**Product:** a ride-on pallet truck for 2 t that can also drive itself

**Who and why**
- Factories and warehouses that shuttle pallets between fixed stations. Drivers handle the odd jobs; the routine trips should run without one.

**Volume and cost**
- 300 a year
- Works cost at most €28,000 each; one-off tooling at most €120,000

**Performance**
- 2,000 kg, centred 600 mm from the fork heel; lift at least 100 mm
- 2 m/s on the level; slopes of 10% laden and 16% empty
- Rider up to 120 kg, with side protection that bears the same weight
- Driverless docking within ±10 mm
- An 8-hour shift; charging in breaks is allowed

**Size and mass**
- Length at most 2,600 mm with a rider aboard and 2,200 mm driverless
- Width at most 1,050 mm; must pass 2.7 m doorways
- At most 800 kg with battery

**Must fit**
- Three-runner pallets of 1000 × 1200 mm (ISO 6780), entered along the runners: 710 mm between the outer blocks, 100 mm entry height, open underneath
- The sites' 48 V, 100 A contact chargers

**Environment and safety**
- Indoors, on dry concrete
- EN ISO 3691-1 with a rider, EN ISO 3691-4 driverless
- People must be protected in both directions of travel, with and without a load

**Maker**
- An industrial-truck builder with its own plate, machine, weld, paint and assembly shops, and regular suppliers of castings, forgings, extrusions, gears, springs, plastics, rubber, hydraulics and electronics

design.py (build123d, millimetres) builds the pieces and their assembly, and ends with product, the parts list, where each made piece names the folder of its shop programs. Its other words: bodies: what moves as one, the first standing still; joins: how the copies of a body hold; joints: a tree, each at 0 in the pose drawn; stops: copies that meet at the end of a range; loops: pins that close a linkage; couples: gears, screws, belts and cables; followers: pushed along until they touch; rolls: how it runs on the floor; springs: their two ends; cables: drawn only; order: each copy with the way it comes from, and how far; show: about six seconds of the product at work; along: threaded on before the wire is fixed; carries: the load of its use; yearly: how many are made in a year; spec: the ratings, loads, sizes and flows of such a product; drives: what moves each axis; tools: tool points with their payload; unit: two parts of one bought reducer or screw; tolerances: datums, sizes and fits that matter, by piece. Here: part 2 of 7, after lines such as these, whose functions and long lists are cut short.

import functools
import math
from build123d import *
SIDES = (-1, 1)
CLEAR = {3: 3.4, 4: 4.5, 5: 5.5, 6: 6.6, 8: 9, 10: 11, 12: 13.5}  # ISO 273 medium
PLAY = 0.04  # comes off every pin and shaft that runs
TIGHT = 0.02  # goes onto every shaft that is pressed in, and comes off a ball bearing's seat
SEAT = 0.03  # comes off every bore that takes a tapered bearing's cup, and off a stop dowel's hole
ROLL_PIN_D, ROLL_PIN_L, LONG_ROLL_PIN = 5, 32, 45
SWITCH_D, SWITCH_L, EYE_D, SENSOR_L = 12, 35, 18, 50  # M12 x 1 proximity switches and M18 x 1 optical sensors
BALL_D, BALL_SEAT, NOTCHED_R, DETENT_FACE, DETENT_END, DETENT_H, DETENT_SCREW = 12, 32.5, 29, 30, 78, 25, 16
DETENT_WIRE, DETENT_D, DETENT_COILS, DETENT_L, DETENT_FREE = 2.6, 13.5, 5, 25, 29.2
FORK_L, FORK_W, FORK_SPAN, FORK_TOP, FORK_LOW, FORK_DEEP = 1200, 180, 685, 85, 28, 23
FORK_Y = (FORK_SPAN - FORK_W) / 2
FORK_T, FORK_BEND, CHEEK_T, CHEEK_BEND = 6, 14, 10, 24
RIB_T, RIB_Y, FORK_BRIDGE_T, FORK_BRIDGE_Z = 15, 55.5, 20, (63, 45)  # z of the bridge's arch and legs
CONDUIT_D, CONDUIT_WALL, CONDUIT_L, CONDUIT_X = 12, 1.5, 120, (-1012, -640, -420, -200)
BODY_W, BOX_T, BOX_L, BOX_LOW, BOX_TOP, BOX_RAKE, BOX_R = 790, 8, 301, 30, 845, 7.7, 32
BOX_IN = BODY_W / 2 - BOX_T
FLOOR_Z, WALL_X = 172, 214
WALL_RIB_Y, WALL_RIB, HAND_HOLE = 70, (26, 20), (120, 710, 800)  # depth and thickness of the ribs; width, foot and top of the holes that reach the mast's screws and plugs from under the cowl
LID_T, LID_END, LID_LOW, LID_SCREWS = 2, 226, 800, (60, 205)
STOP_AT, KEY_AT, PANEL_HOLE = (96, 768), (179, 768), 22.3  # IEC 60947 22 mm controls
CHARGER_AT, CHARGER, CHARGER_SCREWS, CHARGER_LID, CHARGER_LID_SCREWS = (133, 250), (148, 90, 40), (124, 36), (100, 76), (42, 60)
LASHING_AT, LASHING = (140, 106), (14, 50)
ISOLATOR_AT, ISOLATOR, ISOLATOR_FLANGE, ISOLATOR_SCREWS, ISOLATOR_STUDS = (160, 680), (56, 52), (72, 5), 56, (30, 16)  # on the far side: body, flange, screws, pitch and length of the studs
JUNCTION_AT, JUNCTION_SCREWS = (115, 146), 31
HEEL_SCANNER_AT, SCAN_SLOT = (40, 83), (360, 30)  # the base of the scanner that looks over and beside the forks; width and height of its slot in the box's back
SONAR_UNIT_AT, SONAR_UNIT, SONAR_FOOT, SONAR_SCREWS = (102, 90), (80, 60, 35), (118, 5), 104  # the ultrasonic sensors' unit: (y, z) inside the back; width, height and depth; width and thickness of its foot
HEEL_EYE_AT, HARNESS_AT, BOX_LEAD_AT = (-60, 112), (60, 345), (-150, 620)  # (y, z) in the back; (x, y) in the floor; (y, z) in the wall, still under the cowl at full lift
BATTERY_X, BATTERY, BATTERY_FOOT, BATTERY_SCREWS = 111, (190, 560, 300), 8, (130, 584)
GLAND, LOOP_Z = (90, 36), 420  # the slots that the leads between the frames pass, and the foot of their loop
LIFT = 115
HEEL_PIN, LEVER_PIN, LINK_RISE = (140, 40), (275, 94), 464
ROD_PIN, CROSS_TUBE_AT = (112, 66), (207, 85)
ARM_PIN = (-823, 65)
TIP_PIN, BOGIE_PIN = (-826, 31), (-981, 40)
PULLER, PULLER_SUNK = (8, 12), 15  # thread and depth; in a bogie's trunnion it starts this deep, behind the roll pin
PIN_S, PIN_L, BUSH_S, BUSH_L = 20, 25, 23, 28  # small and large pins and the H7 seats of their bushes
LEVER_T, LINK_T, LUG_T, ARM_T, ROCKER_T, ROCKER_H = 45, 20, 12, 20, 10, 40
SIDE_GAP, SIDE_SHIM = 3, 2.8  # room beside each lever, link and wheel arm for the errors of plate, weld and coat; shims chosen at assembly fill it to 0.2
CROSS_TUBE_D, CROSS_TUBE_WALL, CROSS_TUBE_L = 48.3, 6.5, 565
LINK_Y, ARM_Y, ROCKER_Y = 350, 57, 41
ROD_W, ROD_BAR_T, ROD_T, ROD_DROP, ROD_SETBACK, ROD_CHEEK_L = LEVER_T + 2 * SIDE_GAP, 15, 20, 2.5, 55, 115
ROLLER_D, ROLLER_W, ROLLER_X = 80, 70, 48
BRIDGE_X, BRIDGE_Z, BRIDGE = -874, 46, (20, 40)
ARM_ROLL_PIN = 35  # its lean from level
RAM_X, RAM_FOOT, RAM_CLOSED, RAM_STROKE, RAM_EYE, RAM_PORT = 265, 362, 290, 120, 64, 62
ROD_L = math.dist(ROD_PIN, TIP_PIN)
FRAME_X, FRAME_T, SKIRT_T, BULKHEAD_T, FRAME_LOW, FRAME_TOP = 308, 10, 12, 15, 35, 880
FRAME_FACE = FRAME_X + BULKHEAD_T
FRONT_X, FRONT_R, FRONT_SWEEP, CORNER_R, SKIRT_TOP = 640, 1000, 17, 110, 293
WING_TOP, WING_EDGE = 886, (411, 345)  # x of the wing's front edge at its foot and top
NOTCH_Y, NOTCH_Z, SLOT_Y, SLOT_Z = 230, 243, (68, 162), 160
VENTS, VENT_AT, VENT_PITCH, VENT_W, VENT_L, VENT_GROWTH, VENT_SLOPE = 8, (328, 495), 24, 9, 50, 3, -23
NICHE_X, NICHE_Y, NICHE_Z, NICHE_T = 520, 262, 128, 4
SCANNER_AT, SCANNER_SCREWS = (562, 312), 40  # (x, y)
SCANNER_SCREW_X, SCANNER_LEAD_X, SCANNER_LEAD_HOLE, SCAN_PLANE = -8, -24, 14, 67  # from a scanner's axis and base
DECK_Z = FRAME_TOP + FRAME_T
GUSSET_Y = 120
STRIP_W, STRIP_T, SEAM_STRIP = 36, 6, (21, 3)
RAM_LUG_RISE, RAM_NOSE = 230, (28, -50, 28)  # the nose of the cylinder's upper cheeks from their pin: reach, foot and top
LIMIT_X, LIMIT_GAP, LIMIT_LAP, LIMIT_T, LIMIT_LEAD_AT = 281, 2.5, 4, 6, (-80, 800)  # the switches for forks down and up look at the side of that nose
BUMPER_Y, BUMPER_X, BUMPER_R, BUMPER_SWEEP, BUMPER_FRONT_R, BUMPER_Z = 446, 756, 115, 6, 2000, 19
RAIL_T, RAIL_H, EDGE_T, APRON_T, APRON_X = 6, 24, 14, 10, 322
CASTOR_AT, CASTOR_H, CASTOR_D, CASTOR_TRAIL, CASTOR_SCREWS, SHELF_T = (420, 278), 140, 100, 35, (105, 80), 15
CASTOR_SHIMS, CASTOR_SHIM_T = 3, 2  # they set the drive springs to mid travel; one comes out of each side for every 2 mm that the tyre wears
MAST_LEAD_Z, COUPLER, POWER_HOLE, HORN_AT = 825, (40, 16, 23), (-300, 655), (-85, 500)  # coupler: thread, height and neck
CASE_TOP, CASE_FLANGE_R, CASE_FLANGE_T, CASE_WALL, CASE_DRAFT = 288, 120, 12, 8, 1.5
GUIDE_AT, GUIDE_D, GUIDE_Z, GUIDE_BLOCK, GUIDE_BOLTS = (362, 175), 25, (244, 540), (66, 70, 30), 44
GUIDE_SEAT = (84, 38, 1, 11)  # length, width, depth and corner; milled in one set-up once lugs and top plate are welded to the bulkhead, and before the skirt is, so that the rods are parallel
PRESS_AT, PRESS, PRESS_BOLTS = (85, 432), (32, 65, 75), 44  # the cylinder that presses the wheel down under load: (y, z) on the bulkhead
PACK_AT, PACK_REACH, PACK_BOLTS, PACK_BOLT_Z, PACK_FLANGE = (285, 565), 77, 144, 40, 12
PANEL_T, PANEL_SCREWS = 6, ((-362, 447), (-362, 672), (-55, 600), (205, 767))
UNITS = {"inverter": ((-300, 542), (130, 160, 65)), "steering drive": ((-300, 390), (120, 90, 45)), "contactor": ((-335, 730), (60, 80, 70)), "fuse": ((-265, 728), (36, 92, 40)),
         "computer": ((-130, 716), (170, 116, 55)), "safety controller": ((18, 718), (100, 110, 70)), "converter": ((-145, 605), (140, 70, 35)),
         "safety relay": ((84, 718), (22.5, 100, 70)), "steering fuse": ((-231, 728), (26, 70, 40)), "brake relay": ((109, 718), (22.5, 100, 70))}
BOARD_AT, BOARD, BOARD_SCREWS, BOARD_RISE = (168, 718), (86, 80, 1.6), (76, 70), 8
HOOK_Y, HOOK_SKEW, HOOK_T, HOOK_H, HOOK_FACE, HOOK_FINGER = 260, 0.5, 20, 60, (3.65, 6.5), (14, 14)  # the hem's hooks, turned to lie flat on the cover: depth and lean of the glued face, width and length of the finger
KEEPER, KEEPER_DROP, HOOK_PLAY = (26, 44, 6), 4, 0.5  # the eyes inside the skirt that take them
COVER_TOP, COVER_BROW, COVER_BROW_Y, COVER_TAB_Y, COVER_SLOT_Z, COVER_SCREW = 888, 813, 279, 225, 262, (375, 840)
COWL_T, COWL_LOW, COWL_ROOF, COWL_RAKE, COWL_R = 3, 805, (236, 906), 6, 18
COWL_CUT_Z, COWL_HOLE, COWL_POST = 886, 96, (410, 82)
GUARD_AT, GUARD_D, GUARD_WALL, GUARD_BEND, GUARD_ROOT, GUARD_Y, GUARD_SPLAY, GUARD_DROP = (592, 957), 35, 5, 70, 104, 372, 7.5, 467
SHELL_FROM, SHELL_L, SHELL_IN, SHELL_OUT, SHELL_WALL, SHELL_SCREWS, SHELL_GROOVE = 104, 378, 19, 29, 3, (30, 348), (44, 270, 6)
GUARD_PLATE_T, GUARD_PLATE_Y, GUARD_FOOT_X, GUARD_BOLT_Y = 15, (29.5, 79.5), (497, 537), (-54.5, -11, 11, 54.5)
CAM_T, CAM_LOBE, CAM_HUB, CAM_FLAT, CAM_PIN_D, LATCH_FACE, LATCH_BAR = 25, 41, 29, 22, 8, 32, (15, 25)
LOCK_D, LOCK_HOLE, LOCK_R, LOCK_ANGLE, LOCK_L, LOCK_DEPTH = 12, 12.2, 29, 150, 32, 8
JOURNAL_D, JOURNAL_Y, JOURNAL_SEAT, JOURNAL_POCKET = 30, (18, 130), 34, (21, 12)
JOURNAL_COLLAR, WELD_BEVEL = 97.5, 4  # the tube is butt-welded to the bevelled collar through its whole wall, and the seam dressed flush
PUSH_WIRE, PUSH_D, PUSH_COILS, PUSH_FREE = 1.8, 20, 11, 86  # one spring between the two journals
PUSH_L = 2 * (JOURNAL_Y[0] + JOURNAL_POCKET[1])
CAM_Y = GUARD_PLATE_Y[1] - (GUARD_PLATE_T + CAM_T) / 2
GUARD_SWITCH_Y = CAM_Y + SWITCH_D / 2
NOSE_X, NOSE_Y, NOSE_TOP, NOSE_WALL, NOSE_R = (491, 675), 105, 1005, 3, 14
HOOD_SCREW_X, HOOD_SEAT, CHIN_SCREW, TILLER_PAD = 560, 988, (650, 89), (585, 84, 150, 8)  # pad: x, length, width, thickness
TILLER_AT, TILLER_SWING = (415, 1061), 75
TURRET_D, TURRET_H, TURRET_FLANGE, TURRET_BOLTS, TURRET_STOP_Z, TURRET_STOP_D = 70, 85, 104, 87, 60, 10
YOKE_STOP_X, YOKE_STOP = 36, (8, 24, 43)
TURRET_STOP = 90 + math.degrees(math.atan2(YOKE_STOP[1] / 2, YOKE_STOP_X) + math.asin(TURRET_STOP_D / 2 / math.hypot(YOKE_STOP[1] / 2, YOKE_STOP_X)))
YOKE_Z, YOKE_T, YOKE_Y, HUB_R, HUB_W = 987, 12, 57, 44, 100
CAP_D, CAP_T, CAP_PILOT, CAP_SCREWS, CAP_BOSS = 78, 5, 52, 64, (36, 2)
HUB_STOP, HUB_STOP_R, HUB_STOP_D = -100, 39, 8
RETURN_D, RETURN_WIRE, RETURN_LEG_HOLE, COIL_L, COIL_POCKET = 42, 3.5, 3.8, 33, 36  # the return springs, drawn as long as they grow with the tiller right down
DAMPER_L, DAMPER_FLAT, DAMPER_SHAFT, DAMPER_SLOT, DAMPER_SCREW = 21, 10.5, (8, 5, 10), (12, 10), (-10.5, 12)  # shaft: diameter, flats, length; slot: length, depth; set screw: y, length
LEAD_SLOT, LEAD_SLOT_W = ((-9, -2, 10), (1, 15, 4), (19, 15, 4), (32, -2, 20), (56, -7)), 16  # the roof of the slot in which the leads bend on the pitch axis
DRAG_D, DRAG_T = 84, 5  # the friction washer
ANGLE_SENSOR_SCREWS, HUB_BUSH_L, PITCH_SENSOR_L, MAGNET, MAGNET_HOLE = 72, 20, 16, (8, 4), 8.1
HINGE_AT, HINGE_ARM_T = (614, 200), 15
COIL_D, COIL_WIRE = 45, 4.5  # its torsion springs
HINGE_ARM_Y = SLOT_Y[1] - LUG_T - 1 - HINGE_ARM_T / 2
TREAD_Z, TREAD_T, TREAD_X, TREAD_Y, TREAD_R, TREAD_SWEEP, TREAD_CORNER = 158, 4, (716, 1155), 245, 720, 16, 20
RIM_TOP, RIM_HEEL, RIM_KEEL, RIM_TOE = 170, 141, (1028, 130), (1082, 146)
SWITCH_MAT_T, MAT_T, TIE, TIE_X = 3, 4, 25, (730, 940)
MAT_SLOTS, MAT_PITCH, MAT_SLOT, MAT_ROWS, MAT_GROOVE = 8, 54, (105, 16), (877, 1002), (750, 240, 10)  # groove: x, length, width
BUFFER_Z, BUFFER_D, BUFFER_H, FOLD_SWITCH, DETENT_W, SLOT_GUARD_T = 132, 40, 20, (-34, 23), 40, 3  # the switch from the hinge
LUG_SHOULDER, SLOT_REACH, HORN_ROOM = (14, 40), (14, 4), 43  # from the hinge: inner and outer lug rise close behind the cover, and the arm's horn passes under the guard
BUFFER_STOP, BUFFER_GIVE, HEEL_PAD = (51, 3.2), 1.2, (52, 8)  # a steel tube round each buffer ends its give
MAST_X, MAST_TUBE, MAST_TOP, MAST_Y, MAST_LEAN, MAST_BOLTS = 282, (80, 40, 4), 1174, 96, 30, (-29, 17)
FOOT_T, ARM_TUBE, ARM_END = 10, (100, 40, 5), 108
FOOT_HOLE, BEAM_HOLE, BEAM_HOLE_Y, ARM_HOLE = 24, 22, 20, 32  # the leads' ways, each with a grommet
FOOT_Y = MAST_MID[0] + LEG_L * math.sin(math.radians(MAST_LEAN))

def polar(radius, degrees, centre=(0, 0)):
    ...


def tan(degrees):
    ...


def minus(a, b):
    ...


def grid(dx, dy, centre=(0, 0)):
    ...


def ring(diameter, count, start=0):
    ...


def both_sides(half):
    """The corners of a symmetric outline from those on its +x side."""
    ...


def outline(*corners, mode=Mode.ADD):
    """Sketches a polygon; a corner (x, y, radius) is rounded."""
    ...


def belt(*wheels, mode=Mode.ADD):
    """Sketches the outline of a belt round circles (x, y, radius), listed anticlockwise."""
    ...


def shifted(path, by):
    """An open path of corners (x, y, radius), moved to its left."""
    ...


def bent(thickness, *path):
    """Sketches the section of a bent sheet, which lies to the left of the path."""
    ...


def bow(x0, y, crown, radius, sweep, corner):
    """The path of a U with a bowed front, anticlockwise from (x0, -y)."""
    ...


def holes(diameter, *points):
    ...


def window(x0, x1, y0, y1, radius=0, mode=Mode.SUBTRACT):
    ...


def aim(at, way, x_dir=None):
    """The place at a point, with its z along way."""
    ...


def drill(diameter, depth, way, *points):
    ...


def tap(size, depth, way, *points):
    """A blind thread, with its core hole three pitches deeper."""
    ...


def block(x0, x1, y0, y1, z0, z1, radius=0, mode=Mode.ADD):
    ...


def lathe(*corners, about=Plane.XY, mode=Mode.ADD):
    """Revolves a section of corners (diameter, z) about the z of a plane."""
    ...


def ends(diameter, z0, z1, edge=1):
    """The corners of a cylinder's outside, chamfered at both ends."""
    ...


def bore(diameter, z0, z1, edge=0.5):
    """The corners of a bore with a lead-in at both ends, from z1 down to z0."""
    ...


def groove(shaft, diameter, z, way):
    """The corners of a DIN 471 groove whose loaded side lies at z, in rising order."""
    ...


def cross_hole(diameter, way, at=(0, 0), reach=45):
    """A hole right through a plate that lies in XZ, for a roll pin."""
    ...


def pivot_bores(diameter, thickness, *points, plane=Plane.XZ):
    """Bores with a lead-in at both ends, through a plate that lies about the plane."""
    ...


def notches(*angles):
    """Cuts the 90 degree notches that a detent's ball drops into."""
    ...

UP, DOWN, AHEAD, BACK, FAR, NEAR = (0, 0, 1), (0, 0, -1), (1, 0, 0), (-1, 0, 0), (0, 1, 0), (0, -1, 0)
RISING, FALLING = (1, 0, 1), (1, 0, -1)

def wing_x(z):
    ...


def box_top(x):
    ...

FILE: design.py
def make_fork_conduit():
    with BuildPart() as conduit:
        with BuildSketch():
            Circle(CONDUIT_D / 2)
            holes(CONDUIT_D - 2 * CONDUIT_WALL, (0, 0))
        extrude(amount=CONDUIT_L)
    return conduit.part


def lid_screw(x, side, lift=0):
    return aim((x, side * (BODY_W - BOX_T) / 2, box_top(x)), (-tan(BOX_RAKE), 0, 1)) * Pos(0, 0, lift)


def box_side(controls):
    x, z = HEEL_PIN
    with BuildPart() as side:
        with BuildSketch(Plane.XZ):
            outline((0, BOX_LOW), (x - 40, BOX_LOW, 20), (x - 18, z - 24, 20), (x + 22, z - 24, 20), (x + 92, BOX_LOW + 18, 30), (BOX_L, BOX_LOW + 18, 4), (BOX_L, box_top(BOX_L), 4), (0, BOX_TOP, BOX_R))
            holes(PIN_L, HEEL_PIN)
            holes(PIN_S + 1, LEVER_PIN, (LEVER_PIN[0], LEVER_PIN[1] + LINK_RISE))  # the drive frame's pins are drifted out through these
            holes(PANEL_HOLE, STOP_AT)
            with Locations(LASHING_AT):
                SlotOverall(LASHING[1], LASHING[0], rotation=90, mode=Mode.SUBTRACT)
            if controls:
                holes(PANEL_HOLE, KEY_AT)
                holes(32, CHARGER_AT)
                holes(6, *grid(*CHARGER_SCREWS, CHARGER_AT))
                holes(CLEAR[5], *((JUNCTION_AT[0] + s * JUNCTION_SCREWS / 2, JUNCTION_AT[1]) for s in SIDES))
            else:
                holes(ISOLATOR[0] + 1, ISOLATOR_AT)
                holes(5, *grid(ISOLATOR_SCREWS, ISOLATOR_SCREWS, ISOLATOR_AT))
        extrude(amount=BOX_T / 2, both=True)
        tap(4, 11, (tan(BOX_RAKE), 0, -1), *((x, 0, box_top(x)) for x in LID_SCREWS))
    return side.part


def make_near_box_side():
    return box_side(True)


def make_far_box_side():
    return box_side(False)


def make_box_back():
    inner, outer, r = FORK_Y - FORK_W / 2, FORK_Y + FORK_W / 2, FORK_BEND + FORK_T
    with BuildPart() as back:
        with BuildSketch(Plane.YZ):
            outline(*both_sides([(inner, BOX_LOW), (inner, FORK_TOP, r), (outer, FORK_TOP, r), (outer, BOX_LOW), (BOX_IN, BOX_LOW), (BOX_IN, LID_LOW + 14)]))
            holes(EYE_D, HEEL_EYE_AT)
            holes(5, *((SONAR_UNIT_AT[0] + s * SONAR_SCREWS / 2, SONAR_UNIT_AT[1]) for s in SIDES))
            with Locations((0, HEEL_SCANNER_AT[1] + SCAN_PLANE)):
                RectangleRounded(*SCAN_SLOT, BOX_T, mode=Mode.SUBTRACT)
        extrude(amount=BOX_T)
    return back.part


def make_scanner_shelf():  # welded level in a jig behind the box's back, where no pallet strikes the scanner
    reach = HEEL_SCANNER_AT[0] - BOX_T
    with BuildPart() as shelf:
        with BuildSketch():
            RectangleRounded(2 * reach, 2 * reach, 2)
            holes(CLEAR[5], *((SCANNER_SCREW_X, s * SCANNER_SCREWS / 2) for s in SIDES))
            SlotCenterPoint((-reach, 0), (SCANNER_LEAD_X, 0), SCANNER_LEAD_HOLE, mode=Mode.SUBTRACT)
        extrude(amount=NICHE_T)
    return shelf.part


def make_box_floor():
    with BuildPart() as floor:
        with BuildSketch():
            window(BOX_T, WALL_X, -BOX_IN, BOX_IN, mode=Mode.ADD)
            holes(8, *grid(*BATTERY_SCREWS, (BATTERY_X, 0)))
            holes(24, (HARNESS_AT[0], -HARNESS_AT[1]))
        extrude(amount=BOX_T)
    return floor.part


def make_box_wall():
    z = HEEL_PIN[1] + LINK_RISE
    with BuildPart() as wall:
        with BuildSketch(Plane.YZ):
            window(-BOX_IN, BOX_IN, FLOOR_Z, box_top(WALL_X) - 1, mode=Mode.ADD)
            for s in SIDES:
                window(s * LINK_Y - LINK_T / 2 - SIDE_GAP, s * LINK_Y + LINK_T / 2 + SIDE_GAP, z - 72, z + 66, 6)
                window(s * FOOT_Y - HAND_HOLE[0] / 2, s * FOOT_Y + HAND_HOLE[0] / 2, *HAND_HOLE[1:], 20)
            with Locations(BOX_LEAD_AT):
                SlotOverall(*GLAND, mode=Mode.SUBTRACT)
        extrude(amount=BOX_T)
    return wall.part


def make_wall_rib():  # takes the cylinder's moment down the wall to the floor
    top = RAM_FOOT + RAM_CLOSED + RAM_NOSE[2]
    with BuildPart() as rib:
        with BuildSketch(Plane.XZ):
            outline((0, FLOOR_Z), (WALL_RIB[0], FLOOR_Z), (WALL_RIB[0], top - 40), (5, top), (0, top))
        extrude(amount=WALL_RIB[1] / 2, both=True)
    return rib.part


def make_battery_lid():
    with BuildPart() as lid:
        with BuildSketch(Plane.XZ):
            bent(LID_T, (0, LID_LOW), (0, BOX_TOP, BOX_R), (LID_END, box_top(LID_END)))
        extrude(amount=BODY_W / 2, both=True)
        with Locations(*(lid_screw(x, s) for x in LID_SCREWS for s in SIDES)):
            Cylinder(CLEAR[4] / 2, 4 * LID_T, mode=Mode.SUBTRACT)
    return lid.part


def lug(reach, height, pin):
    """An eye that reaches toward -x from a wall, with a hole for the roll pin."""
    with BuildPart() as eye:
        with BuildSketch(Plane.XZ):
            outline((reach, -height / 2), (reach, height / 2), (-height / 2, height / 2, height / 2 - 4), (-height / 2, -height / 2, height / 2 - 4))
        extrude(amount=LUG_T / 2, both=True)
        pivot_bores(pin, LUG_T, (0, 0))
        drill(ROLL_PIN_D, height, UP, (0, 0, -height / 2))
    return eye.part


def make_frame_lug():
    return lug(FRAME_X - LEVER_PIN[0], 44, PIN_S)


def make_box_lug():
    return lug(WALL_X - HEEL_PIN[0], 44, PIN_S)


RAM_PIN_WAY = (-tan(15), 0, 1)


def make_ram_lug():  # runs up the bulkhead as a rib
    reach = FRAME_X - RAM_X
    with BuildPart() as eye:
        with BuildSketch(Plane.XZ):
            outline((reach, -28), (reach, RAM_LUG_RISE), (reach - 8, RAM_LUG_RISE), (4, 28, 6), (-28, 28, 24), (-28, -28, 24))
        extrude(amount=LUG_T / 2, both=True)
        pivot_bores(PIN_L, LUG_T, (0, 0))
        cross_hole(ROLL_PIN_D, RAM_PIN_WAY)
    return eye.part


def make_ram_cheek():
    wall = WALL_X + BOX_T - RAM_X
    with BuildPart() as cheek:
        with BuildSketch(Plane.XZ):
            outline((wall, -220), (wall + 18, -220), (0, RAM_NOSE[1], 4), (*RAM_NOSE[:2], 3), (*RAM_NOSE[::2], 6), (wall, RAM_NOSE[2]))
        extrude(amount=LUG_T / 2, both=True)
        pivot_bores(PIN_L, LUG_T, (0, 0))
        cross_hole(ROLL_PIN_D, FALLING)
    return cheek.part


# ---------------------------------------------------------------- lift linkage

def make_lever():
    heel, rod, tube = (minus(p, LEVER_PIN) for p in (HEEL_PIN, ROD_PIN, CROSS_TUBE_AT))
    with BuildPart() as lever:
        with BuildSketch(Plane.XZ):
            belt((*heel, 24), (0, 0, 24), (*tube, 38), (*rod, 21))
            holes(CROSS_TUBE_D + 0.2, tube)
        extrude(amount=LEVER_T / 2, both=True)
        for diameter, at in ((BUSH_L, heel), (BUSH_S, (0, 0)), (PIN_S, rod)):
            pivot_bores(diameter, LEVER_T, at)
        cross_hole(ROLL_PIN_D, UP, rod)
    return lever.part


def make_cross_tube():
    with BuildPart() as tube:
        with BuildSketch():
            Circle(CROSS_TUBE_D / 2)
            holes(CROSS_TUBE_D - 2 * CROSS_TUBE_WALL, (0, 0))
        extrude(amount=CROSS_TUBE_L / 2, both=True)
    return tube.part


def make_upper_link():
    far = minus(HEEL_PIN, LEVER_PIN)
    with BuildPart() as link:
        with BuildSketch(Plane.XZ):
            belt((*far, 22), (0, 0, 22))
        extrude(amount=LINK_T / 2, both=True)
        pivot_bores(BUSH_S, LINK_T, far, (0, 0))
    return link.part


def make_rod_bar():
    with BuildPart() as bar:
        with BuildSketch(Plane.XY.offset(-ROD_DROP - ROD_BAR_T / 2)):
            window(ROD_SETBACK, ROD_L - ROD_SETBACK, -ROD_W / 2, ROD_W / 2, mode=Mode.ADD)
        extrude(amount=ROD_BAR_T)
    return bar.part


def make_rod_cheek():
    top, low = ROD_BAR_T / 2 - ROD_DROP, -ROD_BAR_T / 2 - ROD_DROP
    with BuildPart() as cheek:
        with BuildSketch(Plane.XZ):
            outline((-17, 17, 17), (-17, -17, 17), (12, -17, 40), (ROD_SETBACK, low, 40), (ROD_CHEEK_L, low + 2), (ROD_CHEEK_L, top - 2), (42, top + 3, 30), (12, 17, 17))
        extrude(amount=ROD_T / 2, both=True)
        pivot_bores(BUSH_S, ROD_T, (0, 0))
    return cheek.part


ARM_PIN_WAY = (math.cos(math.radians(ARM_ROLL_PIN)), 0, math.sin(math.radians(ARM_ROLL_PIN)))


def make_wheel_arm():
    tip, bogie = minus(TIP_PIN, ARM_PIN), minus(BOGIE_PIN, ARM_PIN)
    with BuildPart() as arm:
        with BuildSketch(Plane.XZ):
            belt((*bogie, 20), (*tip, 17), (0, 0, 20))
        extrude(amount=ARM_T / 2, both=True)
        pivot_bores(BUSH_L, ARM_T, (0, 0))
        pivot_bores(PIN_S, ARM_T, tip, bogie)
        cross_hole(ROLL_PIN_D, ARM_PIN_WAY, tip)
        cross_hole(ROLL_PIN_D, UP, bogie)
    return arm.part


def make_arm_bridge():
    with BuildPart() as bridge:
        with BuildSketch(Plane.XZ):
            Rectangle(*BRIDGE)
        extrude(amount=ARM_Y - ARM_T / 2, both=True)
    return bridge.part


def make_rocker_plate():
    axles = [(s * ROLLER_X, 0) for s in SIDES]
    with BuildPart() as plate:
        with BuildSketch(Plane.XZ):
            SlotOverall(2 * ROLLER_X + ROCKER_H + 8, ROCKER_H)
        extrude(amount=ROCKER_T / 2, both=True)
        pivot_bores(BUSH_S, ROCKER_T, (0, 0))
        pivot_bores(PIN_S, ROCKER_T, *axles)
        for at in axles:
            cross_hole(ROLL_PIN_D, UP, at)
    return plate.part


AXLE_HALF, AXLE_SHOULDER = ROCKER_Y - ROCKER_T / 2, ROLLER_W / 2 - 14


def make_roller_axle():  # its ends lie in the rocker plates
    end, seat = AXLE_HALF + ROCKER_T, 20 + TIGHT / 2  # 6204 seats, k5
    half = [*reversed(ends(PIN_S - PLAY, 0, end, 0.8)[2:]), (PIN_S - PLAY, AXLE_HALF - 0.5), (seat, AXLE_HALF - 1), (seat, AXLE_SHOULDER), (26, AXLE_SHOULDER)]
    with BuildPart() as axle:
        lathe((0, end), *half, *((d, -z) for d, z in reversed(half)), (0, -end))
        drill(ROLL_PIN_D, 2 * PIN_S, AHEAD, *((-PIN_S, 0, s * ROCKER_Y) for s in SIDES))
    return axle.part


def pivot_pin(diameter, length, *cross, puller=False):
    """A hardened pin about the origin, cross-drilled for roll pins at the given z; puller: a thread in its end takes the handle that sets, turns and draws it."""
    with BuildPart() as pin:
        lathe((0, -length / 2), *ends(diameter - PLAY, -length / 2, length / 2), (0, length / 2))
        drill(ROLL_PIN_D, 2 * diameter, AHEAD, *((-diameter, 0, z) for z in cross))
        if puller:
            tap(*PULLER, DOWN, (0, 0, length / 2))
    return pin.part


LEVER_LUG_Y, LINK_LUG_Y, RAM_LUG_Y = (t / 2 + gap + LUG_T / 2 for t, gap in ((LEVER_T, SIDE_GAP), (LINK_T, SIDE_GAP), (RAM_EYE, 1)))
HEEL_PIN_Y = (FORK_Y - RIB_Y - RIB_T / 2 - 2, BODY_W / 2)
SPACER_Y = (ARM_Y + ARM_T / 2 + SIDE_GAP, FORK_W / 2 - CHEEK_T)
TRUNNION_Y = (AXLE_HALF, ARM_Y + ARM_T / 2)


def make_heel_pin():
    return pivot_pin(PIN_L, HEEL_PIN_Y[1] - HEEL_PIN_Y[0], FORK_Y + RIB_Y - sum(HEEL_PIN_Y) / 2)


def make_lever_pin():
    return pivot_pin(PIN_S, 2 * LEVER_LUG_Y + LUG_T + 4, -LEVER_LUG_Y, puller=True)


def make_link_pin():
    return pivot_pin(PIN_S, 2 * LINK_LUG_Y + LUG_T + 4, -LINK_LUG_Y, puller=True)


def make_ram_pin():
    return pivot_pin(PIN_L, 2 * RAM_LUG_Y + LUG_T + 4, -RAM_LUG_Y, puller=True)


def make_rod_pin():
    return pivot_pin(PIN_S, ROD_W + 2 * ROD_T, 0)


def make_tip_pin():
    return pivot_pin(PIN_S, 2 * ARM_Y + ARM_T, ARM_Y)


def make_arm_shaft():
    return pivot_pin(PIN_L, FORK_W, sum(SPACER_Y) / 2, -sum(SPACER_Y) / 2)


def make_shaft_collar():
    half = (SPACER_Y[1] - SPACER_Y[0]) / 2
    with BuildPart() as collar:
        lathe(*ends(34, -half, half, 0.5), *bore(PIN_L, -half, half))
        drill(ROLL_PIN_D, 40, AHEAD, (-20, 0, 0))
    return collar.part


def make_bogie_trunnion():  # drawn outward by its thread, with the forks raised
    length = TRUNNION_Y[1] - TRUNNION_Y[0]
    with BuildPart() as pin:
        add(pivot_pin(PIN_S, length, ARM_Y - sum(TRUNNION_Y) / 2))
        drill(PULLER[0], length, DOWN, (0, 0, length / 2))
        drill(CLEAR[PULLER[0]], PULLER_SUNK, DOWN, (0, 0, length / 2))
    return pin.part


# ---------------------------------------------------------------- drive frame

SKIRT_PATH = bow(FRAME_X, BODY_W / 2, FRONT_X, FRONT_R, FRONT_SWEEP, CORNER_R)
FRONT_CENTRE = (FRONT_X - FRONT_R, 0)
CORNER_CENTRE = (SKIRT_PATH[3][0] - CORNER_R * tan(45 - FRONT_SWEEP / 2), BODY_W / 2 - CORNER_R)
FRAME_IN = BODY_W / 2 - SKIRT_T


def front_angle(y, depth=0):
    return math.degrees(math.asin(y / (FRONT_R - depth)))


def on_front(y, z):
    """The place on the skirt's face, with its z pointing out."""
    x = polar(FRONT_R, front_angle(y), FRONT_CENTRE)[0]
    return aim((x, y, z), (x - FRONT_CENTRE[0], y, 0))


def skirt_cut(a0, a1, z0, z1):
    """Cuts the bowed front between two angles, square to the plate."""
    with BuildSketch(Plane.XY.offset(z0)) as cut:
        outline(*(polar(r, a, FRONT_CENTRE) for r, a in ((FRONT_R - 40, a0), (FRONT_R + 60, a0), (FRONT_R + 60, a1), (FRONT_R - 40, a1))))
    extrude(cut.sketch, amount=z1 - z0, dir=UP, mode=Mode.SUBTRACT)

def make_skirt():
    niche = math.degrees(math.acos((NICHE_X - CORNER_CENTRE[0]) / (CORNER_R - SKIRT_T)))
    with BuildPart() as skirt:
        with BuildSketch(Plane.XY.offset(FRAME_LOW)):
            bent(SKIRT_T, *SKIRT_PATH)
        extrude(amount=WING_TOP - FRAME_LOW)
        with BuildSketch(Plane.XZ):
            outline((WING_EDGE[0], SKIRT_TOP), (FRONT_X + 10, SKIRT_TOP), (FRONT_X + 10, WING_TOP), (WING_EDGE[1], WING_TOP))
            for k in range(VENTS):
                length = VENT_L + k * VENT_GROWTH
                with Locations(polar(length / 2, VENT_SLOPE, (VENT_AT[0], VENT_AT[1] - k * VENT_PITCH))):
                    SlotCenterToCenter(length, VENT_W, rotation=VENT_SLOPE)
        extrude(amount=BODY_W, both=True, mode=Mode.SUBTRACT)
        skirt_cut(-front_angle(NOTCH_Y), front_angle(NOTCH_Y), NOTCH_Z, WING_TOP)
        for s in SIDES:
            skirt_cut(s * front_angle(SLOT_Y[0]), s * front_angle(SLOT_Y[1], SKIRT_T), SLOT_Z, SKIRT_TOP)
            with BuildSketch(Plane.XY.offset(FRAME_LOW)):  # the scanner's niche
                corners = (polar(80, niche, CORNER_CENTRE), polar(170, niche, CORNER_CENTRE), (FRONT_X + 40, BODY_W / 2), *(polar(FRONT_R + r, front_angle(NICHE_Y, SKIRT_T), FRONT_CENTRE) for r in (50, -40)))
                outline(*((x, s * y) for x, y in corners))
            extrude(amount=NICHE_Z - FRAME_LOW, mode=Mode.SUBTRACT)
            with Locations(on_front(s * HINGE_ARM_Y, BUFFER_Z)):
                Cylinder(4, 3 * SKIRT_T, mode=Mode.SUBTRACT)
    return skirt.part


GUIDE_SEATS = [(s * GUIDE_AT[1], z) for z in (GUIDE_Z[0] + GUIDE_BLOCK[2] / 2, GUIDE_Z[1] - GUIDE_BLOCK[2] / 2) for s in SIDES]
GUIDE_SCREWS = [(y + s * GUIDE_BOLTS / 2, z) for y, z in GUIDE_SEATS for s in SIDES]
PACK_SCREWS = [(PACK_AT[0] + s * PACK_BOLTS / 2, PACK_AT[1] + PACK_BOLT_Z) for s in SIDES]
PRESS_SCREWS = [(PRESS_AT[0] + s * PRESS_BOLTS / 2, PRESS_AT[1]) for s in SIDES]
COUPLER_Y = FOOT_Y - 40


def make_bulkhead():
    with BuildPart() as wall:
        with BuildSketch(Plane.YZ):
            outline(*both_sides([(110, CASE_TOP + 44, 30), (110, FRAME_LOW), (FRAME_IN, FRAME_LOW), (FRAME_IN, COWL_LOW - 8), (FRAME_IN - 18, COWL_LOW - 8, 5), (FRAME_IN - 18, FRAME_TOP)]))
            holes(12, *GUIDE_SCREWS)
            holes(10, *PACK_SCREWS, *PRESS_SCREWS)
            holes(60, (0, RAM_FOOT + RAM_PORT + 4))
            holes(COUPLER[0] + 0.5, *((s * COUPLER_Y, MAST_LEAD_Z) for s in SIDES))
            holes(24, LIMIT_LEAD_AT)
            holes(6, *PANEL_SCREWS)
            holes(8, HORN_AT)
            with Locations(POWER_HOLE):
                SlotOverall(*GLAND, mode=Mode.SUBTRACT)
        extrude(amount=BULKHEAD_T)
        with BuildSketch(Plane.YZ.offset(BULKHEAD_T)):
            with Locations(*GUIDE_SEATS):
                RectangleRounded(*GUIDE_SEAT[:2], GUIDE_SEAT[3])
        extrude(amount=-GUIDE_SEAT[2], mode=Mode.SUBTRACT)
    return wall.part


def make_seam_strip():  # laps 14 behind the box's side up to the cowl, so that no finger passes the seam as the forks rise
    with BuildPart() as strip:
        with BuildSketch(Plane.XZ):
            window(FRAME_X - SEAM_STRIP[0], FRAME_X, BOX_LOW + 30, COWL_LOW - 8, mode=Mode.ADD)
        extrude(amount=SEAM_STRIP[1] / 2, both=True)
    return strip.part


LIMITS = [(LIMIT_X, RAM_FOOT + RAM_CLOSED + z) for z in (RAM_NOSE[1] + LIMIT_LAP, RAM_NOSE[2] + LIFT - LIMIT_LAP)]
LIMIT_Y = -RAM_LUG_Y - LUG_T / 2 - LIMIT_GAP


def make_limit_bracket():
    with BuildPart() as bracket:
        with BuildSketch(Plane.XZ):
            outline((FRAME_X - LIMIT_X, -12), (FRAME_X - LIMIT_X, 12), (-12, 12, 6), (-12, -12, 6))
            holes(SWITCH_D, (0, 0))
        extrude(amount=LIMIT_T)
    return bracket.part


def mast_bolts():
    return [(MAST_X + dx, s * FOOT_Y) for s in SIDES for dx in MAST_BOLTS]


FOOT_LEAD_X = MAST_X + sum(MAST_BOLTS) / 2


def make_top_plate():
    half = [(MAST_X - MAST_TUBE[0] / 2, FOOT_Y + 28, 6), (MAST_X + 50, FOOT_Y + 28, 15), (GUARD_FOOT_X[0] + 20, GUSSET_Y + 15, 20), (GUARD_FOOT_X[1], NOSE_Y - 8, 5)]
    with BuildPart() as plate:
        with BuildSketch():
            outline(*half, *((x, -y, r) for x, y, r in reversed(half)))
            holes(CLEAR[10], *mast_bolts())
            holes(FOOT_HOLE, *((FOOT_LEAD_X, s * FOOT_Y) for s in SIDES))
            holes(44, (TILLER_AT[0], 0))
            holes(8, *((TILLER_AT[0] + x, y) for x, y in ring(TURRET_BOLTS, 4, 45)))
            holes(4, *((TILLER_AT[0], s * ANGLE_SENSOR_SCREWS / 2) for s in SIDES))
            holes(10, *((sum(GUARD_FOOT_X) / 2, y) for y in GUARD_BOLT_Y))
            holes(6, *((COWL_POST[0], s * COWL_POST[1]) for s in SIDES))
        extrude(amount=FRAME_T)
    return plate.part


def make_gusset():
    with BuildPart() as gusset:
        with BuildSketch(Plane.XZ):
            outline((0, 0), (0, -92), (18, -92), (190, -16), (190, 0))
        extrude(amount=FRAME_T / 2, both=True)
    return gusset.part


def make_castor_shelf():
    with BuildPart() as shelf:
        with BuildSketch():
            window(FRAME_FACE, CORNER_CENTRE[0] + 3, CASTOR_AT[1] - 52, FRAME_IN - 0.1, mode=Mode.ADD)
            holes(10, *grid(*CASTOR_SCREWS, CASTOR_AT))
        extrude(amount=SHELF_T / 2, both=True)
    return shelf.part


def castor_footprint():
    RectangleRounded(CASTOR_SCREWS[0] + 26, CASTOR_SCREWS[1] + 26, 10)
    holes(CLEAR[10], *grid(*CASTOR_SCREWS))


def make_castor_shim():
    with BuildPart() as plate:
        with BuildSketch():
            castor_footprint()
        extrude(amount=CASTOR_SHIM_T)
    return plate.part


def skirt_inside(gap=0.2):
    outline(*shifted(SKIRT_PATH, SKIRT_T + gap), mode=Mode.INTERSECT)


def make_niche_wall():
    side = CORNER_CENTRE[1] + math.sqrt((CORNER_R - SKIRT_T) ** 2 - (NICHE_X - CORNER_CENTRE[0]) ** 2)
    front = polar(FRONT_R - SKIRT_T, front_angle(NICHE_Y, SKIRT_T), FRONT_CENTRE)[0]
    with BuildPart() as wall:
        with BuildSketch():
            bent(NICHE_T, (front - 0.2, NICHE_Y), (NICHE_X, NICHE_Y, 8), (NICHE_X, side - 0.2))
        extrude(amount=(NICHE_Z - FRAME_LOW) / 2, both=True)
    return wall.part


def make_niche_roof():
    with BuildPart() as roof:
        with BuildSketch():
            window(NICHE_X - 10, FRONT_X, NICHE_Y - 10, BODY_W / 2, mode=Mode.ADD)
            skirt_inside()
            holes(CLEAR[5], *((SCANNER_AT[0] + SCANNER_SCREW_X, SCANNER_AT[1] + s * SCANNER_SCREWS / 2) for s in SIDES))
            holes(SCANNER_LEAD_HOLE, (SCANNER_AT[0] + SCANNER_LEAD_X, SCANNER_AT[1]))
        extrude(amount=NICHE_T / 2, both=True)
    return roof.part


def make_cover_strip():
    low, high = SKIRT_TOP + 2, COVER_SCREW[1] + 30
    with BuildPart() as strip:
        with BuildSketch(Plane.XZ):
            outline(*((wing_x(z) - COVER_SCREW[0] + dx + 0.6, z - COVER_SCREW[1]) for dx, z in ((0, low), (STRIP_W, low), (STRIP_W, high), (0, high))))
            holes(6, (0, 0))
        extrude(amount=STRIP_T / 2, both=True)
    return strip.part


def make_hook_keeper():
    depth, width, thickness = KEEPER
    with BuildPart() as keeper:
        with BuildSketch():
            window(-SKIRT_T - depth, 0, -width / 2, width / 2, 6, Mode.ADD)
            with Locations((-FRONT_R, 0)):
                Circle(FRONT_R - SKIRT_T, mode=Mode.INTERSECT)
            window(-SKIRT_T - HOOK_FINGER[0] - 2 * HOOK_PLAY, 0, -HOOK_T / 2 - 3, HOOK_T / 2 + 3)
        extrude(amount=thickness)
    return keeper.part


BUMPER_PATH = bow(APRON_X, BUMPER_Y, BUMPER_X, BUMPER_FRONT_R, BUMPER_SWEEP, BUMPER_R)


def make_bumper_rail():
    with BuildPart() as rail:
        with BuildSketch():
            bent(RAIL_T, *BUMPER_PATH)
        extrude(amount=RAIL_H)
    return rail.part


def make_contact_edge():
    with BuildPart() as edge:
        with BuildSketch():
            bent(-EDGE_T, *BUMPER_PATH)
        extrude(amount=RAIL_H)
        rail = make_bumper_rail()
        fillet(edge.edges().filter_by(lambda e: e.bounding_box().size.Z < 0.1 and rail.distance_to(e) > 1), RAIL_H / 2 - 1)
    return edge.part


def make_apron():
    with BuildPart() as apron:
        with BuildSketch():
            outline(*shifted(BUMPER_PATH, RAIL_T))
            outline(*shifted(SKIRT_PATH, SKIRT_T), mode=Mode.SUBTRACT)
        extrude(amount=APRON_T)
    return apron.part


def make_panel():
    with BuildPart() as panel:
        with BuildSketch(Plane.YZ):
            outline((-375, 338, 6), (-230, 338, 6), (-230, 560, 10), (-42, 560, 6), (-42, 652, 10), (218, 652, 6), (218, 776, 6), (-375, 776, 6))
            holes(CLEAR[6], *PANEL_SCREWS)
            holes(5, *(p for name in UNITS for p in unit_screws(name, UNITS[name][0])))
            holes(3, *grid(*BOARD_SCREWS, BOARD_AT))
            with Locations(POWER_HOLE):
                SlotOverall(GLAND[0] + 10, GLAND[1] + 10, mode=Mode.SUBTRACT)
        extrude(amount=PANEL_T)
    return panel.part


def unit_screws(name, centre=(0, 0)):
    width, height, _ = UNITS[name][1]
    spots = grid(width - 16, height - 14, centre)
    return spots if name == "inverter" else [spots[0], spots[3]]


def make_io_board():
    with BuildPart() as board:
        with BuildSketch():
            RectangleRounded(*BOARD[:2], 3)
            holes(3.2, *grid(*BOARD_SCREWS))
        extrude(amount=BOARD[2])
    return board.part


# ---------------------------------------------------------------- platform

HINGE_LUG = ((-DETENT_FACE, -DETENT_H / 2), (-16, SLOT_Z - HINGE_AT[1]), (25, SLOT_Z - HINGE_AT[1], 4), (34, -16, 10), (34, 14, 14))
SLOT_TOP = COVER_SLOT_Z - HINGE_AT[1]


def make_inner_hinge_lug():
    with BuildPart() as eye:
        with BuildSketch(Plane.XZ):
            outline(*HINGE_LUG, (*LUG_SHOULDER, 10), (SLOT_REACH[0], SLOT_TOP), (-DETENT_FACE, SLOT_TOP))
            holes(PIN_S, (0, 0))
        extrude(amount=LUG_T / 2, both=True)
        cross_hole(ROLL_PIN_D, AHEAD)
    return eye.part


def make_outer_hinge_lug():
    back = FOLD_SWITCH[0] - 14
    with BuildPart() as eye:
        with BuildSketch(Plane.XZ):
            outline(*HINGE_LUG, (*LUG_SHOULDER, 10), (SLOT_REACH[1], LUG_SHOULDER[1], 4), (SLOT_REACH[1], SLOT_TOP), (back, SLOT_TOP, 6), (back, DETENT_H / 2), (-DETENT_FACE, DETENT_H / 2))
            holes(PIN_S, (0, 0))
            holes(SWITCH_D, FOLD_SWITCH)
        extrude(amount=LUG_T / 2, both=True)
    return eye.part


def make_detent_block():  # its top stops the folded platform
    with BuildPart() as detent:
        block(DETENT_FACE, DETENT_END, -DETENT_W / 2, DETENT_W / 2, -DETENT_H / 2, DETENT_H / 2)
        drill(BALL_D + 0.2, DETENT_END - DETENT_FACE, BACK, (DETENT_END, 0, 0))
        tap(DETENT_SCREW, 36, BACK, (DETENT_END, 0, 0))
    return detent.part


SLOT_GUARD_X, SLOT_GUARD_Y = 0.5 - DETENT_FACE, (SLOT_Y[0] + LUG_T, HINGE_ARM_Y - DETENT_W / 2)


def make_slot_guard():  # with the lugs and the roof it boxes the slot in, and keeps fingers from the steering gears
    inner, step, outer = *SLOT_GUARD_Y, SLOT_Y[1] - LUG_T
    with BuildPart() as guard:
        with BuildSketch(Plane.YZ):
            outline((inner, -DETENT_H / 2), (step, -DETENT_H / 2), (step, HORN_ROOM, 3), (outer, HORN_ROOM), (outer, SLOT_TOP), (inner, SLOT_TOP))
        extrude(amount=SLOT_GUARD_T / 2, both=True)
    return guard.part


def make_slot_roof():
    back = SLOT_GUARD_X - SLOT_GUARD_T / 2
    with BuildPart() as roof:
        with BuildSketch():
            outline((back, SLOT_Y[0]), *zip(SLOT_REACH, SLOT_Y), (back, SLOT_Y[1]))
        extrude(amount=SLOT_GUARD_T / 2, both=True)
    return roof.part


def make_hinge_pin():
    return pivot_pin(PIN_S, SLOT_Y[1] - SLOT_Y[0], (SLOT_Y[0] - SLOT_Y[1] + LUG_T) / 2)


HINGE_SLEEVE_L = HINGE_ARM_Y - HINGE_ARM_T / 2 - SLOT_Y[0] - LUG_T - 0.6


def make_spring_sleeve():
    with BuildPart() as sleeve:
        lathe(*ends(36, 0, HINGE_SLEEVE_L), *bore(PIN_S + 0.2, 0, HINGE_SLEEVE_L))
    return sleeve.part


BUFFERS = [on_front(s * HINGE_ARM_Y, BUFFER_Z) for s in SIDES]
BUFFER_LEAN = front_angle(HINGE_ARM_Y)
HEEL_FACE = BUFFERS[0].position.X + (BUFFER_H + HEEL_PAD[1]) / math.cos(math.radians(BUFFER_LEAN)) + HINGE_ARM_T / 2 * tan(BUFFER_LEAN)


def make_heel_pad():
    with BuildPart() as pad:
        with BuildSketch():
            Circle(HEEL_PAD[0] / 2)
        extrude(amount=HEEL_PAD[1])
    return pad.part


def make_buffer_stop():
    with BuildPart() as stop:
        with BuildSketch():
            Circle(BUFFER_STOP[0] / 2)
            holes(BUFFER_STOP[0] - 2 * BUFFER_STOP[1], (0, 0))
        extrude(amount=BUFFER_H - BUFFER_GIVE)
    return stop.part


def make_platform_arm():
    heel, under, keel, toe = HEEL_FACE - HINGE_AT[0], TREAD_Z - HINGE_AT[1], RIM_KEEL[0] - HINGE_AT[0], TREAD_X[1] - 20 - HINGE_AT[0]
    pad = BUFFER_Z - BUFFER_D / 2 - HINGE_AT[1]
    horn = (DETENT_H / 2, 0), (DETENT_H / 2, 41), (30, 38, 6)  # meets the detent block and covers the switch when folded
    with BuildPart() as arm:
        with BuildSketch(Plane.XZ):
            outline(*horn, (70, under, 20), (toe, under), (toe, RIM_TOE[1] - HINGE_AT[1]), (keel, under - TIE, 100), (150, under - 30, 100), (heel + 25, pad, 20), (heel, pad, 4), (heel, -34, 8), (0, -22))
            Circle(NOTCHED_R)
            notches(90, 180)
            holes(BUSH_S, (0, 0))
            holes(5, polar(COIL_D / 2, -45))
        extrude(amount=HINGE_ARM_T / 2, both=True)
    return arm.part


RIM_PATH = bow(TREAD_X[0], TREAD_Y, TREAD_X[1], TREAD_R, TREAD_SWEEP, TREAD_CORNER)


def make_platform_rim():
    with BuildPart() as rim:
        with BuildSketch(Plane.XY.offset(RIM_KEEL[1])):
            bent(TREAD_T, *RIM_PATH)
        extrude(amount=RIM_TOP - RIM_KEEL[1])
        with BuildSketch(Plane.XZ):
            outline((TREAD_X[0], RIM_HEEL), RIM_KEEL, RIM_TOE, (TREAD_X[1] + 1, RIM_TOE[1]), (TREAD_X[1] + 1, RIM_TOP), (TREAD_X[0], RIM_TOP))
        extrude(amount=2 * TREAD_Y, both=True, mode=Mode.INTERSECT)
    return rim.part


def make_platform_deck():
    with BuildPart() as deck:
        with BuildSketch():
            outline(*shifted(RIM_PATH, TREAD_T))
        extrude(amount=TREAD_T)
    return deck.part


def make_switch_mat():
    with BuildPart() as mat:
        with BuildSketch():
            outline(*shifted(RIM_PATH, TREAD_T + 2))
        extrude(amount=SWITCH_MAT_T)
    return mat.part


def make_platform_mat():
    with BuildPart() as mat:
        with BuildSketch():
            outline(*shifted(RIM_PATH, TREAD_T + 2))
            for x in MAT_ROWS:
                with Locations((x, 0)), GridLocations(0, MAT_PITCH, 1, MAT_SLOTS):
                    SlotOverall(*MAT_SLOT, mode=Mode.SUBTRACT)
            with Locations((MAT_GROOVE[0], 0)):
                SlotOverall(*MAT_GROOVE[1:], rotation=90, mode=Mode.SUBTRACT)
        extrude(amount=MAT_T)
    return mat.part


def box_section(width, height, wall):
    RectangleRounded(width, height, 2 * wall)
    RectangleRounded(width - 2 * wall, height - 2 * wall, wall, mode=Mode.SUBTRACT)


def make_platform_tie():
    with BuildPart() as tie:
        with BuildSketch():
            box_section(TIE, TIE, 2)
        extrude(amount=HINGE_ARM_Y - HINGE_ARM_T / 2, both=True)
    return tie.part


# ---------------------------------------------------------------- guards

def make_guard_tube():
    tip = polar(GUARD_DROP, GUARD_SPLAY - 90, (GUARD_Y, 0))
    with BuildPart() as tube:
        with BuildLine():
            FilletPolyline((GUARD_ROOT, 0), (GUARD_Y, 0), tip, radius=GUARD_BEND)
        with BuildSketch(Plane.YZ.offset(GUARD_ROOT)):
            Circle(GUARD_D / 2)
            holes(GUARD_D - 2 * GUARD_WALL, (0, 0))
        sweep()
        for s in SHELL_SCREWS:  # the screw's head passes one wall and clamps the other
            with Locations(GUARD_LEAF * Pos(0, -s, 0)):
                Cylinder(CLEAR[5] / 2, 2 * GUARD_D, mode=Mode.SUBTRACT)
                Cylinder(5, GUARD_D, align=(Align.CENTER, Align.CENTER, Align.MAX), mode=Mode.SUBTRACT)
    return tube.part


GUARD_LEAF = aim((*polar(SHELL_FROM, GUARD_SPLAY - 90, (GUARD_Y, 0)), 0), (*polar(1, GUARD_SPLAY), 0), DOWN)  # the shell's place on the tube


def make_guard_journal():
    d, spigot, (y0, y1), (pocket, depth) = JOURNAL_D - PLAY, GUARD_D - 2 * GUARD_WALL - 0.4, JOURNAL_Y, JOURNAL_POCKET
    with BuildPart() as journal:
        lathe((0, y0 + depth), (pocket, y0 + depth), *bore(pocket, y0, y1)[2:], *ends(d, y0, y1)[:2], (d, JOURNAL_COLLAR), (GUARD_D, JOURNAL_COLLAR + 1.5),
              (GUARD_D, GUARD_ROOT - WELD_BEVEL), (GUARD_D - 2 * WELD_BEVEL, GUARD_ROOT), (spigot, GUARD_ROOT), *ends(spigot, y0, y1)[2:], (0, y1))
        drill(CAM_PIN_D, 2 * JOURNAL_D, AHEAD, (-JOURNAL_D, 0, CAM_Y))
    return journal.part


def make_guard_spring():  # 42 N as fitted, 58 N with a guard pushed in
    with BuildPart() as spring:
        with BuildSketch():
            Circle(PUSH_D / 2)
            holes(PUSH_D - 2 * PUSH_WIRE, (0, 0))
        extrude(amount=PUSH_L)
    return spring.part


def make_guard_plate():
    x, z = GUARD_AT
    with BuildPart() as plate:
        with BuildSketch(Plane.XZ):
            outline((GUARD_FOOT_X[0], DECK_Z + FOOT_T), (GUARD_FOOT_X[1], DECK_Z + FOOT_T), (x + LATCH_FACE, z - 48, 14), (x + LATCH_FACE, HOOD_SEAT, 14), (HOOD_SCREW_X - 18, HOOD_SEAT, 20), (GUARD_FOOT_X[0], z, 20))
            holes(JOURNAL_SEAT, GUARD_AT)
            holes(LOCK_HOLE, *(polar(LOCK_R, LOCK_ANGLE + a, GUARD_AT) for a in (0, 90)))
        extrude(amount=GUARD_PLATE_T / 2, both=True)
        tap(5, 12, DOWN, (HOOD_SCREW_X, 0, HOOD_SEAT))
    return plate.part


def make_guard_foot():
    with BuildPart() as foot:
        with BuildSketch():
            Rectangle(GUARD_FOOT_X[1] - GUARD_FOOT_X[0], 2 * GUARD_PLATE_Y[1] + GUARD_PLATE_T)
            holes(CLEAR[10], *((0, y) for y in GUARD_BOLT_Y))
        extrude(amount=FOOT_T)
    return foot.part


def make_latch_bar():  # stops the cams where their dowels meet the holes
    with BuildPart() as bar:
        block(LATCH_FACE, LATCH_FACE + LATCH_BAR[0], -GUARD_PLATE_Y[1] - 2, GUARD_PLATE_Y[1] + 2, -LATCH_BAR[1] / 2, LATCH_BAR[1] / 2)
        drill(SWITCH_D, LATCH_BAR[0], AHEAD, *((LATCH_FACE, s * GUARD_SWITCH_Y, 0) for s in SIDES))
    return bar.part


def make_detent_spring():  # 300 N as fitted
    with BuildPart() as spring:
        with BuildSketch():
            Circle(DETENT_D / 2)
            holes(DETENT_D - 2 * DETENT_WIRE, (0, 0))
        extrude(amount=DETENT_L)
    return spring.part


def make_guard_cam():
    half = LATCH_BAR[1] / 2
    with BuildPart() as cam:
        with BuildSketch(Plane.XZ):
            Circle(CAM_LOBE)
            outline((0, half), (60, half), (60, -60), (-half, -60), (-half, 0), mode=Mode.SUBTRACT)  # its two flanks stop on the latch bar
            Circle(CAM_HUB)
            window(CAM_FLAT, CAM_LOBE, -CAM_HUB, half)  # the switch sees steel only with the guard raised and locked
            holes(LOCK_D - SEAT, polar(LOCK_R, LOCK_ANGLE))
        extrude(amount=CAM_T / 2, both=True)
        pivot_bores(JOURNAL_D, CAM_T, (0, 0))
        cross_hole(CAM_PIN_D, RISING)
    return cam.part


# ---------------------------------------------------------------- tiller

def make_tiller_turret():
    seat = 52 - TIGHT  # 6205
    with BuildPart() as turret:
        lathe(*ends(TURRET_FLANGE, 0, 12), (TURRET_D, 12), *ends(TURRET_D, 0, TURRET_H)[2:], *bore(seat, 0, TURRET_H)[:2], (seat, TURRET_H - 15), (46, TURRET_H - 15), (46, 15), (seat, 15), *bore(seat, 0, TURRET_H)[2:])
        drill(CLEAR[8], 12, UP, *((x, y, 0) for x, y in ring(TURRET_BOLTS, 4, 45)))
        for s in SIDES:
            drill(TURRET_STOP_D - SEAT, 15, (*polar(-1, s * TURRET_STOP), 0), (*polar(TURRET_D / 2, s * TURRET_STOP), TURRET_STOP_Z))
    return turret.part


POST_END, POST_SHOULDER = -50, YOKE_Z - DECK_Z
POST_FLAT, ANGLE_ROTOR_Z = 11, (-45, -14)  # the flat turns the angle sensor's rotor, which sits between a circlip and the flat's shoulder


def make_tiller_post():
    d, top = 25 + TIGHT / 2, POST_SHOULDER + YOKE_T - 4
    with BuildPart() as post:
        lathe(*ends(25 - PLAY, POST_END, 0)[:2], *groove(25, 25 - PLAY, ANGLE_ROTOR_Z[0], -1), (25 - PLAY, -5), (d, -4.5), *groove(25, d, 0, -1),
              (d, TURRET_H), (33, TURRET_H), (33, POST_SHOULDER), (28, POST_SHOULDER), *ends(28, 0, top)[2:], *bore(13, POST_END, top, 1))
        block(POST_FLAT - PLAY / 2, d, -d, d, POST_END, ANGLE_ROTOR_Z[1], mode=Mode.SUBTRACT)
    return post.part


def make_yoke_base():
    with BuildPart() as base:
        with BuildSketch():
            window(-42, 52, -YOKE_Y - YOKE_T / 2, YOKE_Y + YOKE_T / 2, 22, Mode.ADD)
            holes(28.4, (0, 0))
        extrude(amount=YOKE_T)
    return base.part


def make_yoke_stop():
    with BuildPart() as stop:
        with BuildSketch(Plane.YZ):
            window(-YOKE_STOP[1] / 2, YOKE_STOP[1] / 2, -YOKE_STOP[2], 0, mode=Mode.ADD)
        extrude(amount=YOKE_STOP[0])
    return stop.part


def make_friction_washer():  # turns with the yoke's stop and drags on the turret with 1.5 N m, so that the tiller keeps its heading
    with BuildPart() as washer:
        with BuildSketch():
            Circle(DRAG_D / 2)
            holes(34, (0, 0))
            window(YOKE_STOP_X - 0.6, DRAG_D, -YOKE_STOP[1] / 2 - 0.2, YOKE_STOP[1] / 2 + 0.2)
        extrude(amount=DRAG_T)
    return washer.part

def make_yoke_cheek():
    foot = YOKE_Z + YOKE_T - TILLER_AT[1]
    with BuildPart() as cheek:
        with BuildSketch(Plane.XZ):
            Circle(HUB_R + 2)
            outline((-36, foot), (26, foot), (34, -28), (-40, -20))
            holes(CAP_PILOT, (0, 0))
            holes(5, *ring(CAP_SCREWS, 3, 90))
            holes(HUB_STOP_D - SEAT, polar(HUB_STOP_R, HUB_STOP))
        extrude(amount=YOKE_T / 2, both=True)
    return cheek.part


def make_hub_cap():  # austenitic, so that it leaves the pitch magnet's field free
    end, crown = -YOKE_T - 1 - HUB_BUSH_L, CAP_T + CAP_BOSS[1]
    with BuildPart() as cap:
        lathe((0, end), *ends(PIN_S - PLAY, end, 0)[:2], (PIN_S - PLAY, -YOKE_T), *ends(CAP_PILOT - PLAY, -YOKE_T, 0)[:2], (CAP_PILOT - PLAY, 0), (CAP_D, 0), *ends(CAP_D, 0, CAP_T)[2:],
              (CAP_BOSS[0], CAP_T), *ends(CAP_BOSS[0], 0, crown)[2:], (0, crown))
        with Locations(*((x, y, CAP_T) for x, y in ring(CAP_SCREWS, 3))):
            CounterSinkHole(CLEAR[5] / 2, 5.6, counter_sink_angle=90)
        drill(RETURN_LEG_HOLE, 9, UP, (RETURN_D / 2, 0, -YOKE_T))  # the spring's leg
        drill(MAGNET_HOLE, MAGNET[1], UP, (0, 0, end))
        with BuildSketch(Plane.XY.offset(end)):  # the near cap holds the damper's shaft by its flats
            SlotOverall(DAMPER_SLOT[0], DAMPER_SHAFT[1])
        extrude(amount=DAMPER_SLOT[1], mode=Mode.SUBTRACT)
    return cap.part


def lead_slot(depth):
    """The room in the tiller's hub through which its leads swing, down to that depth under the axis."""
    with BuildPart() as slot:
        with BuildSketch(Plane.XZ):
            outline(*LEAD_SLOT, (LEAD_SLOT[-1][0], -depth), (LEAD_SLOT[0][0], -depth))
        extrude(amount=LEAD_SLOT_W / 2, both=True)
    return slot.part
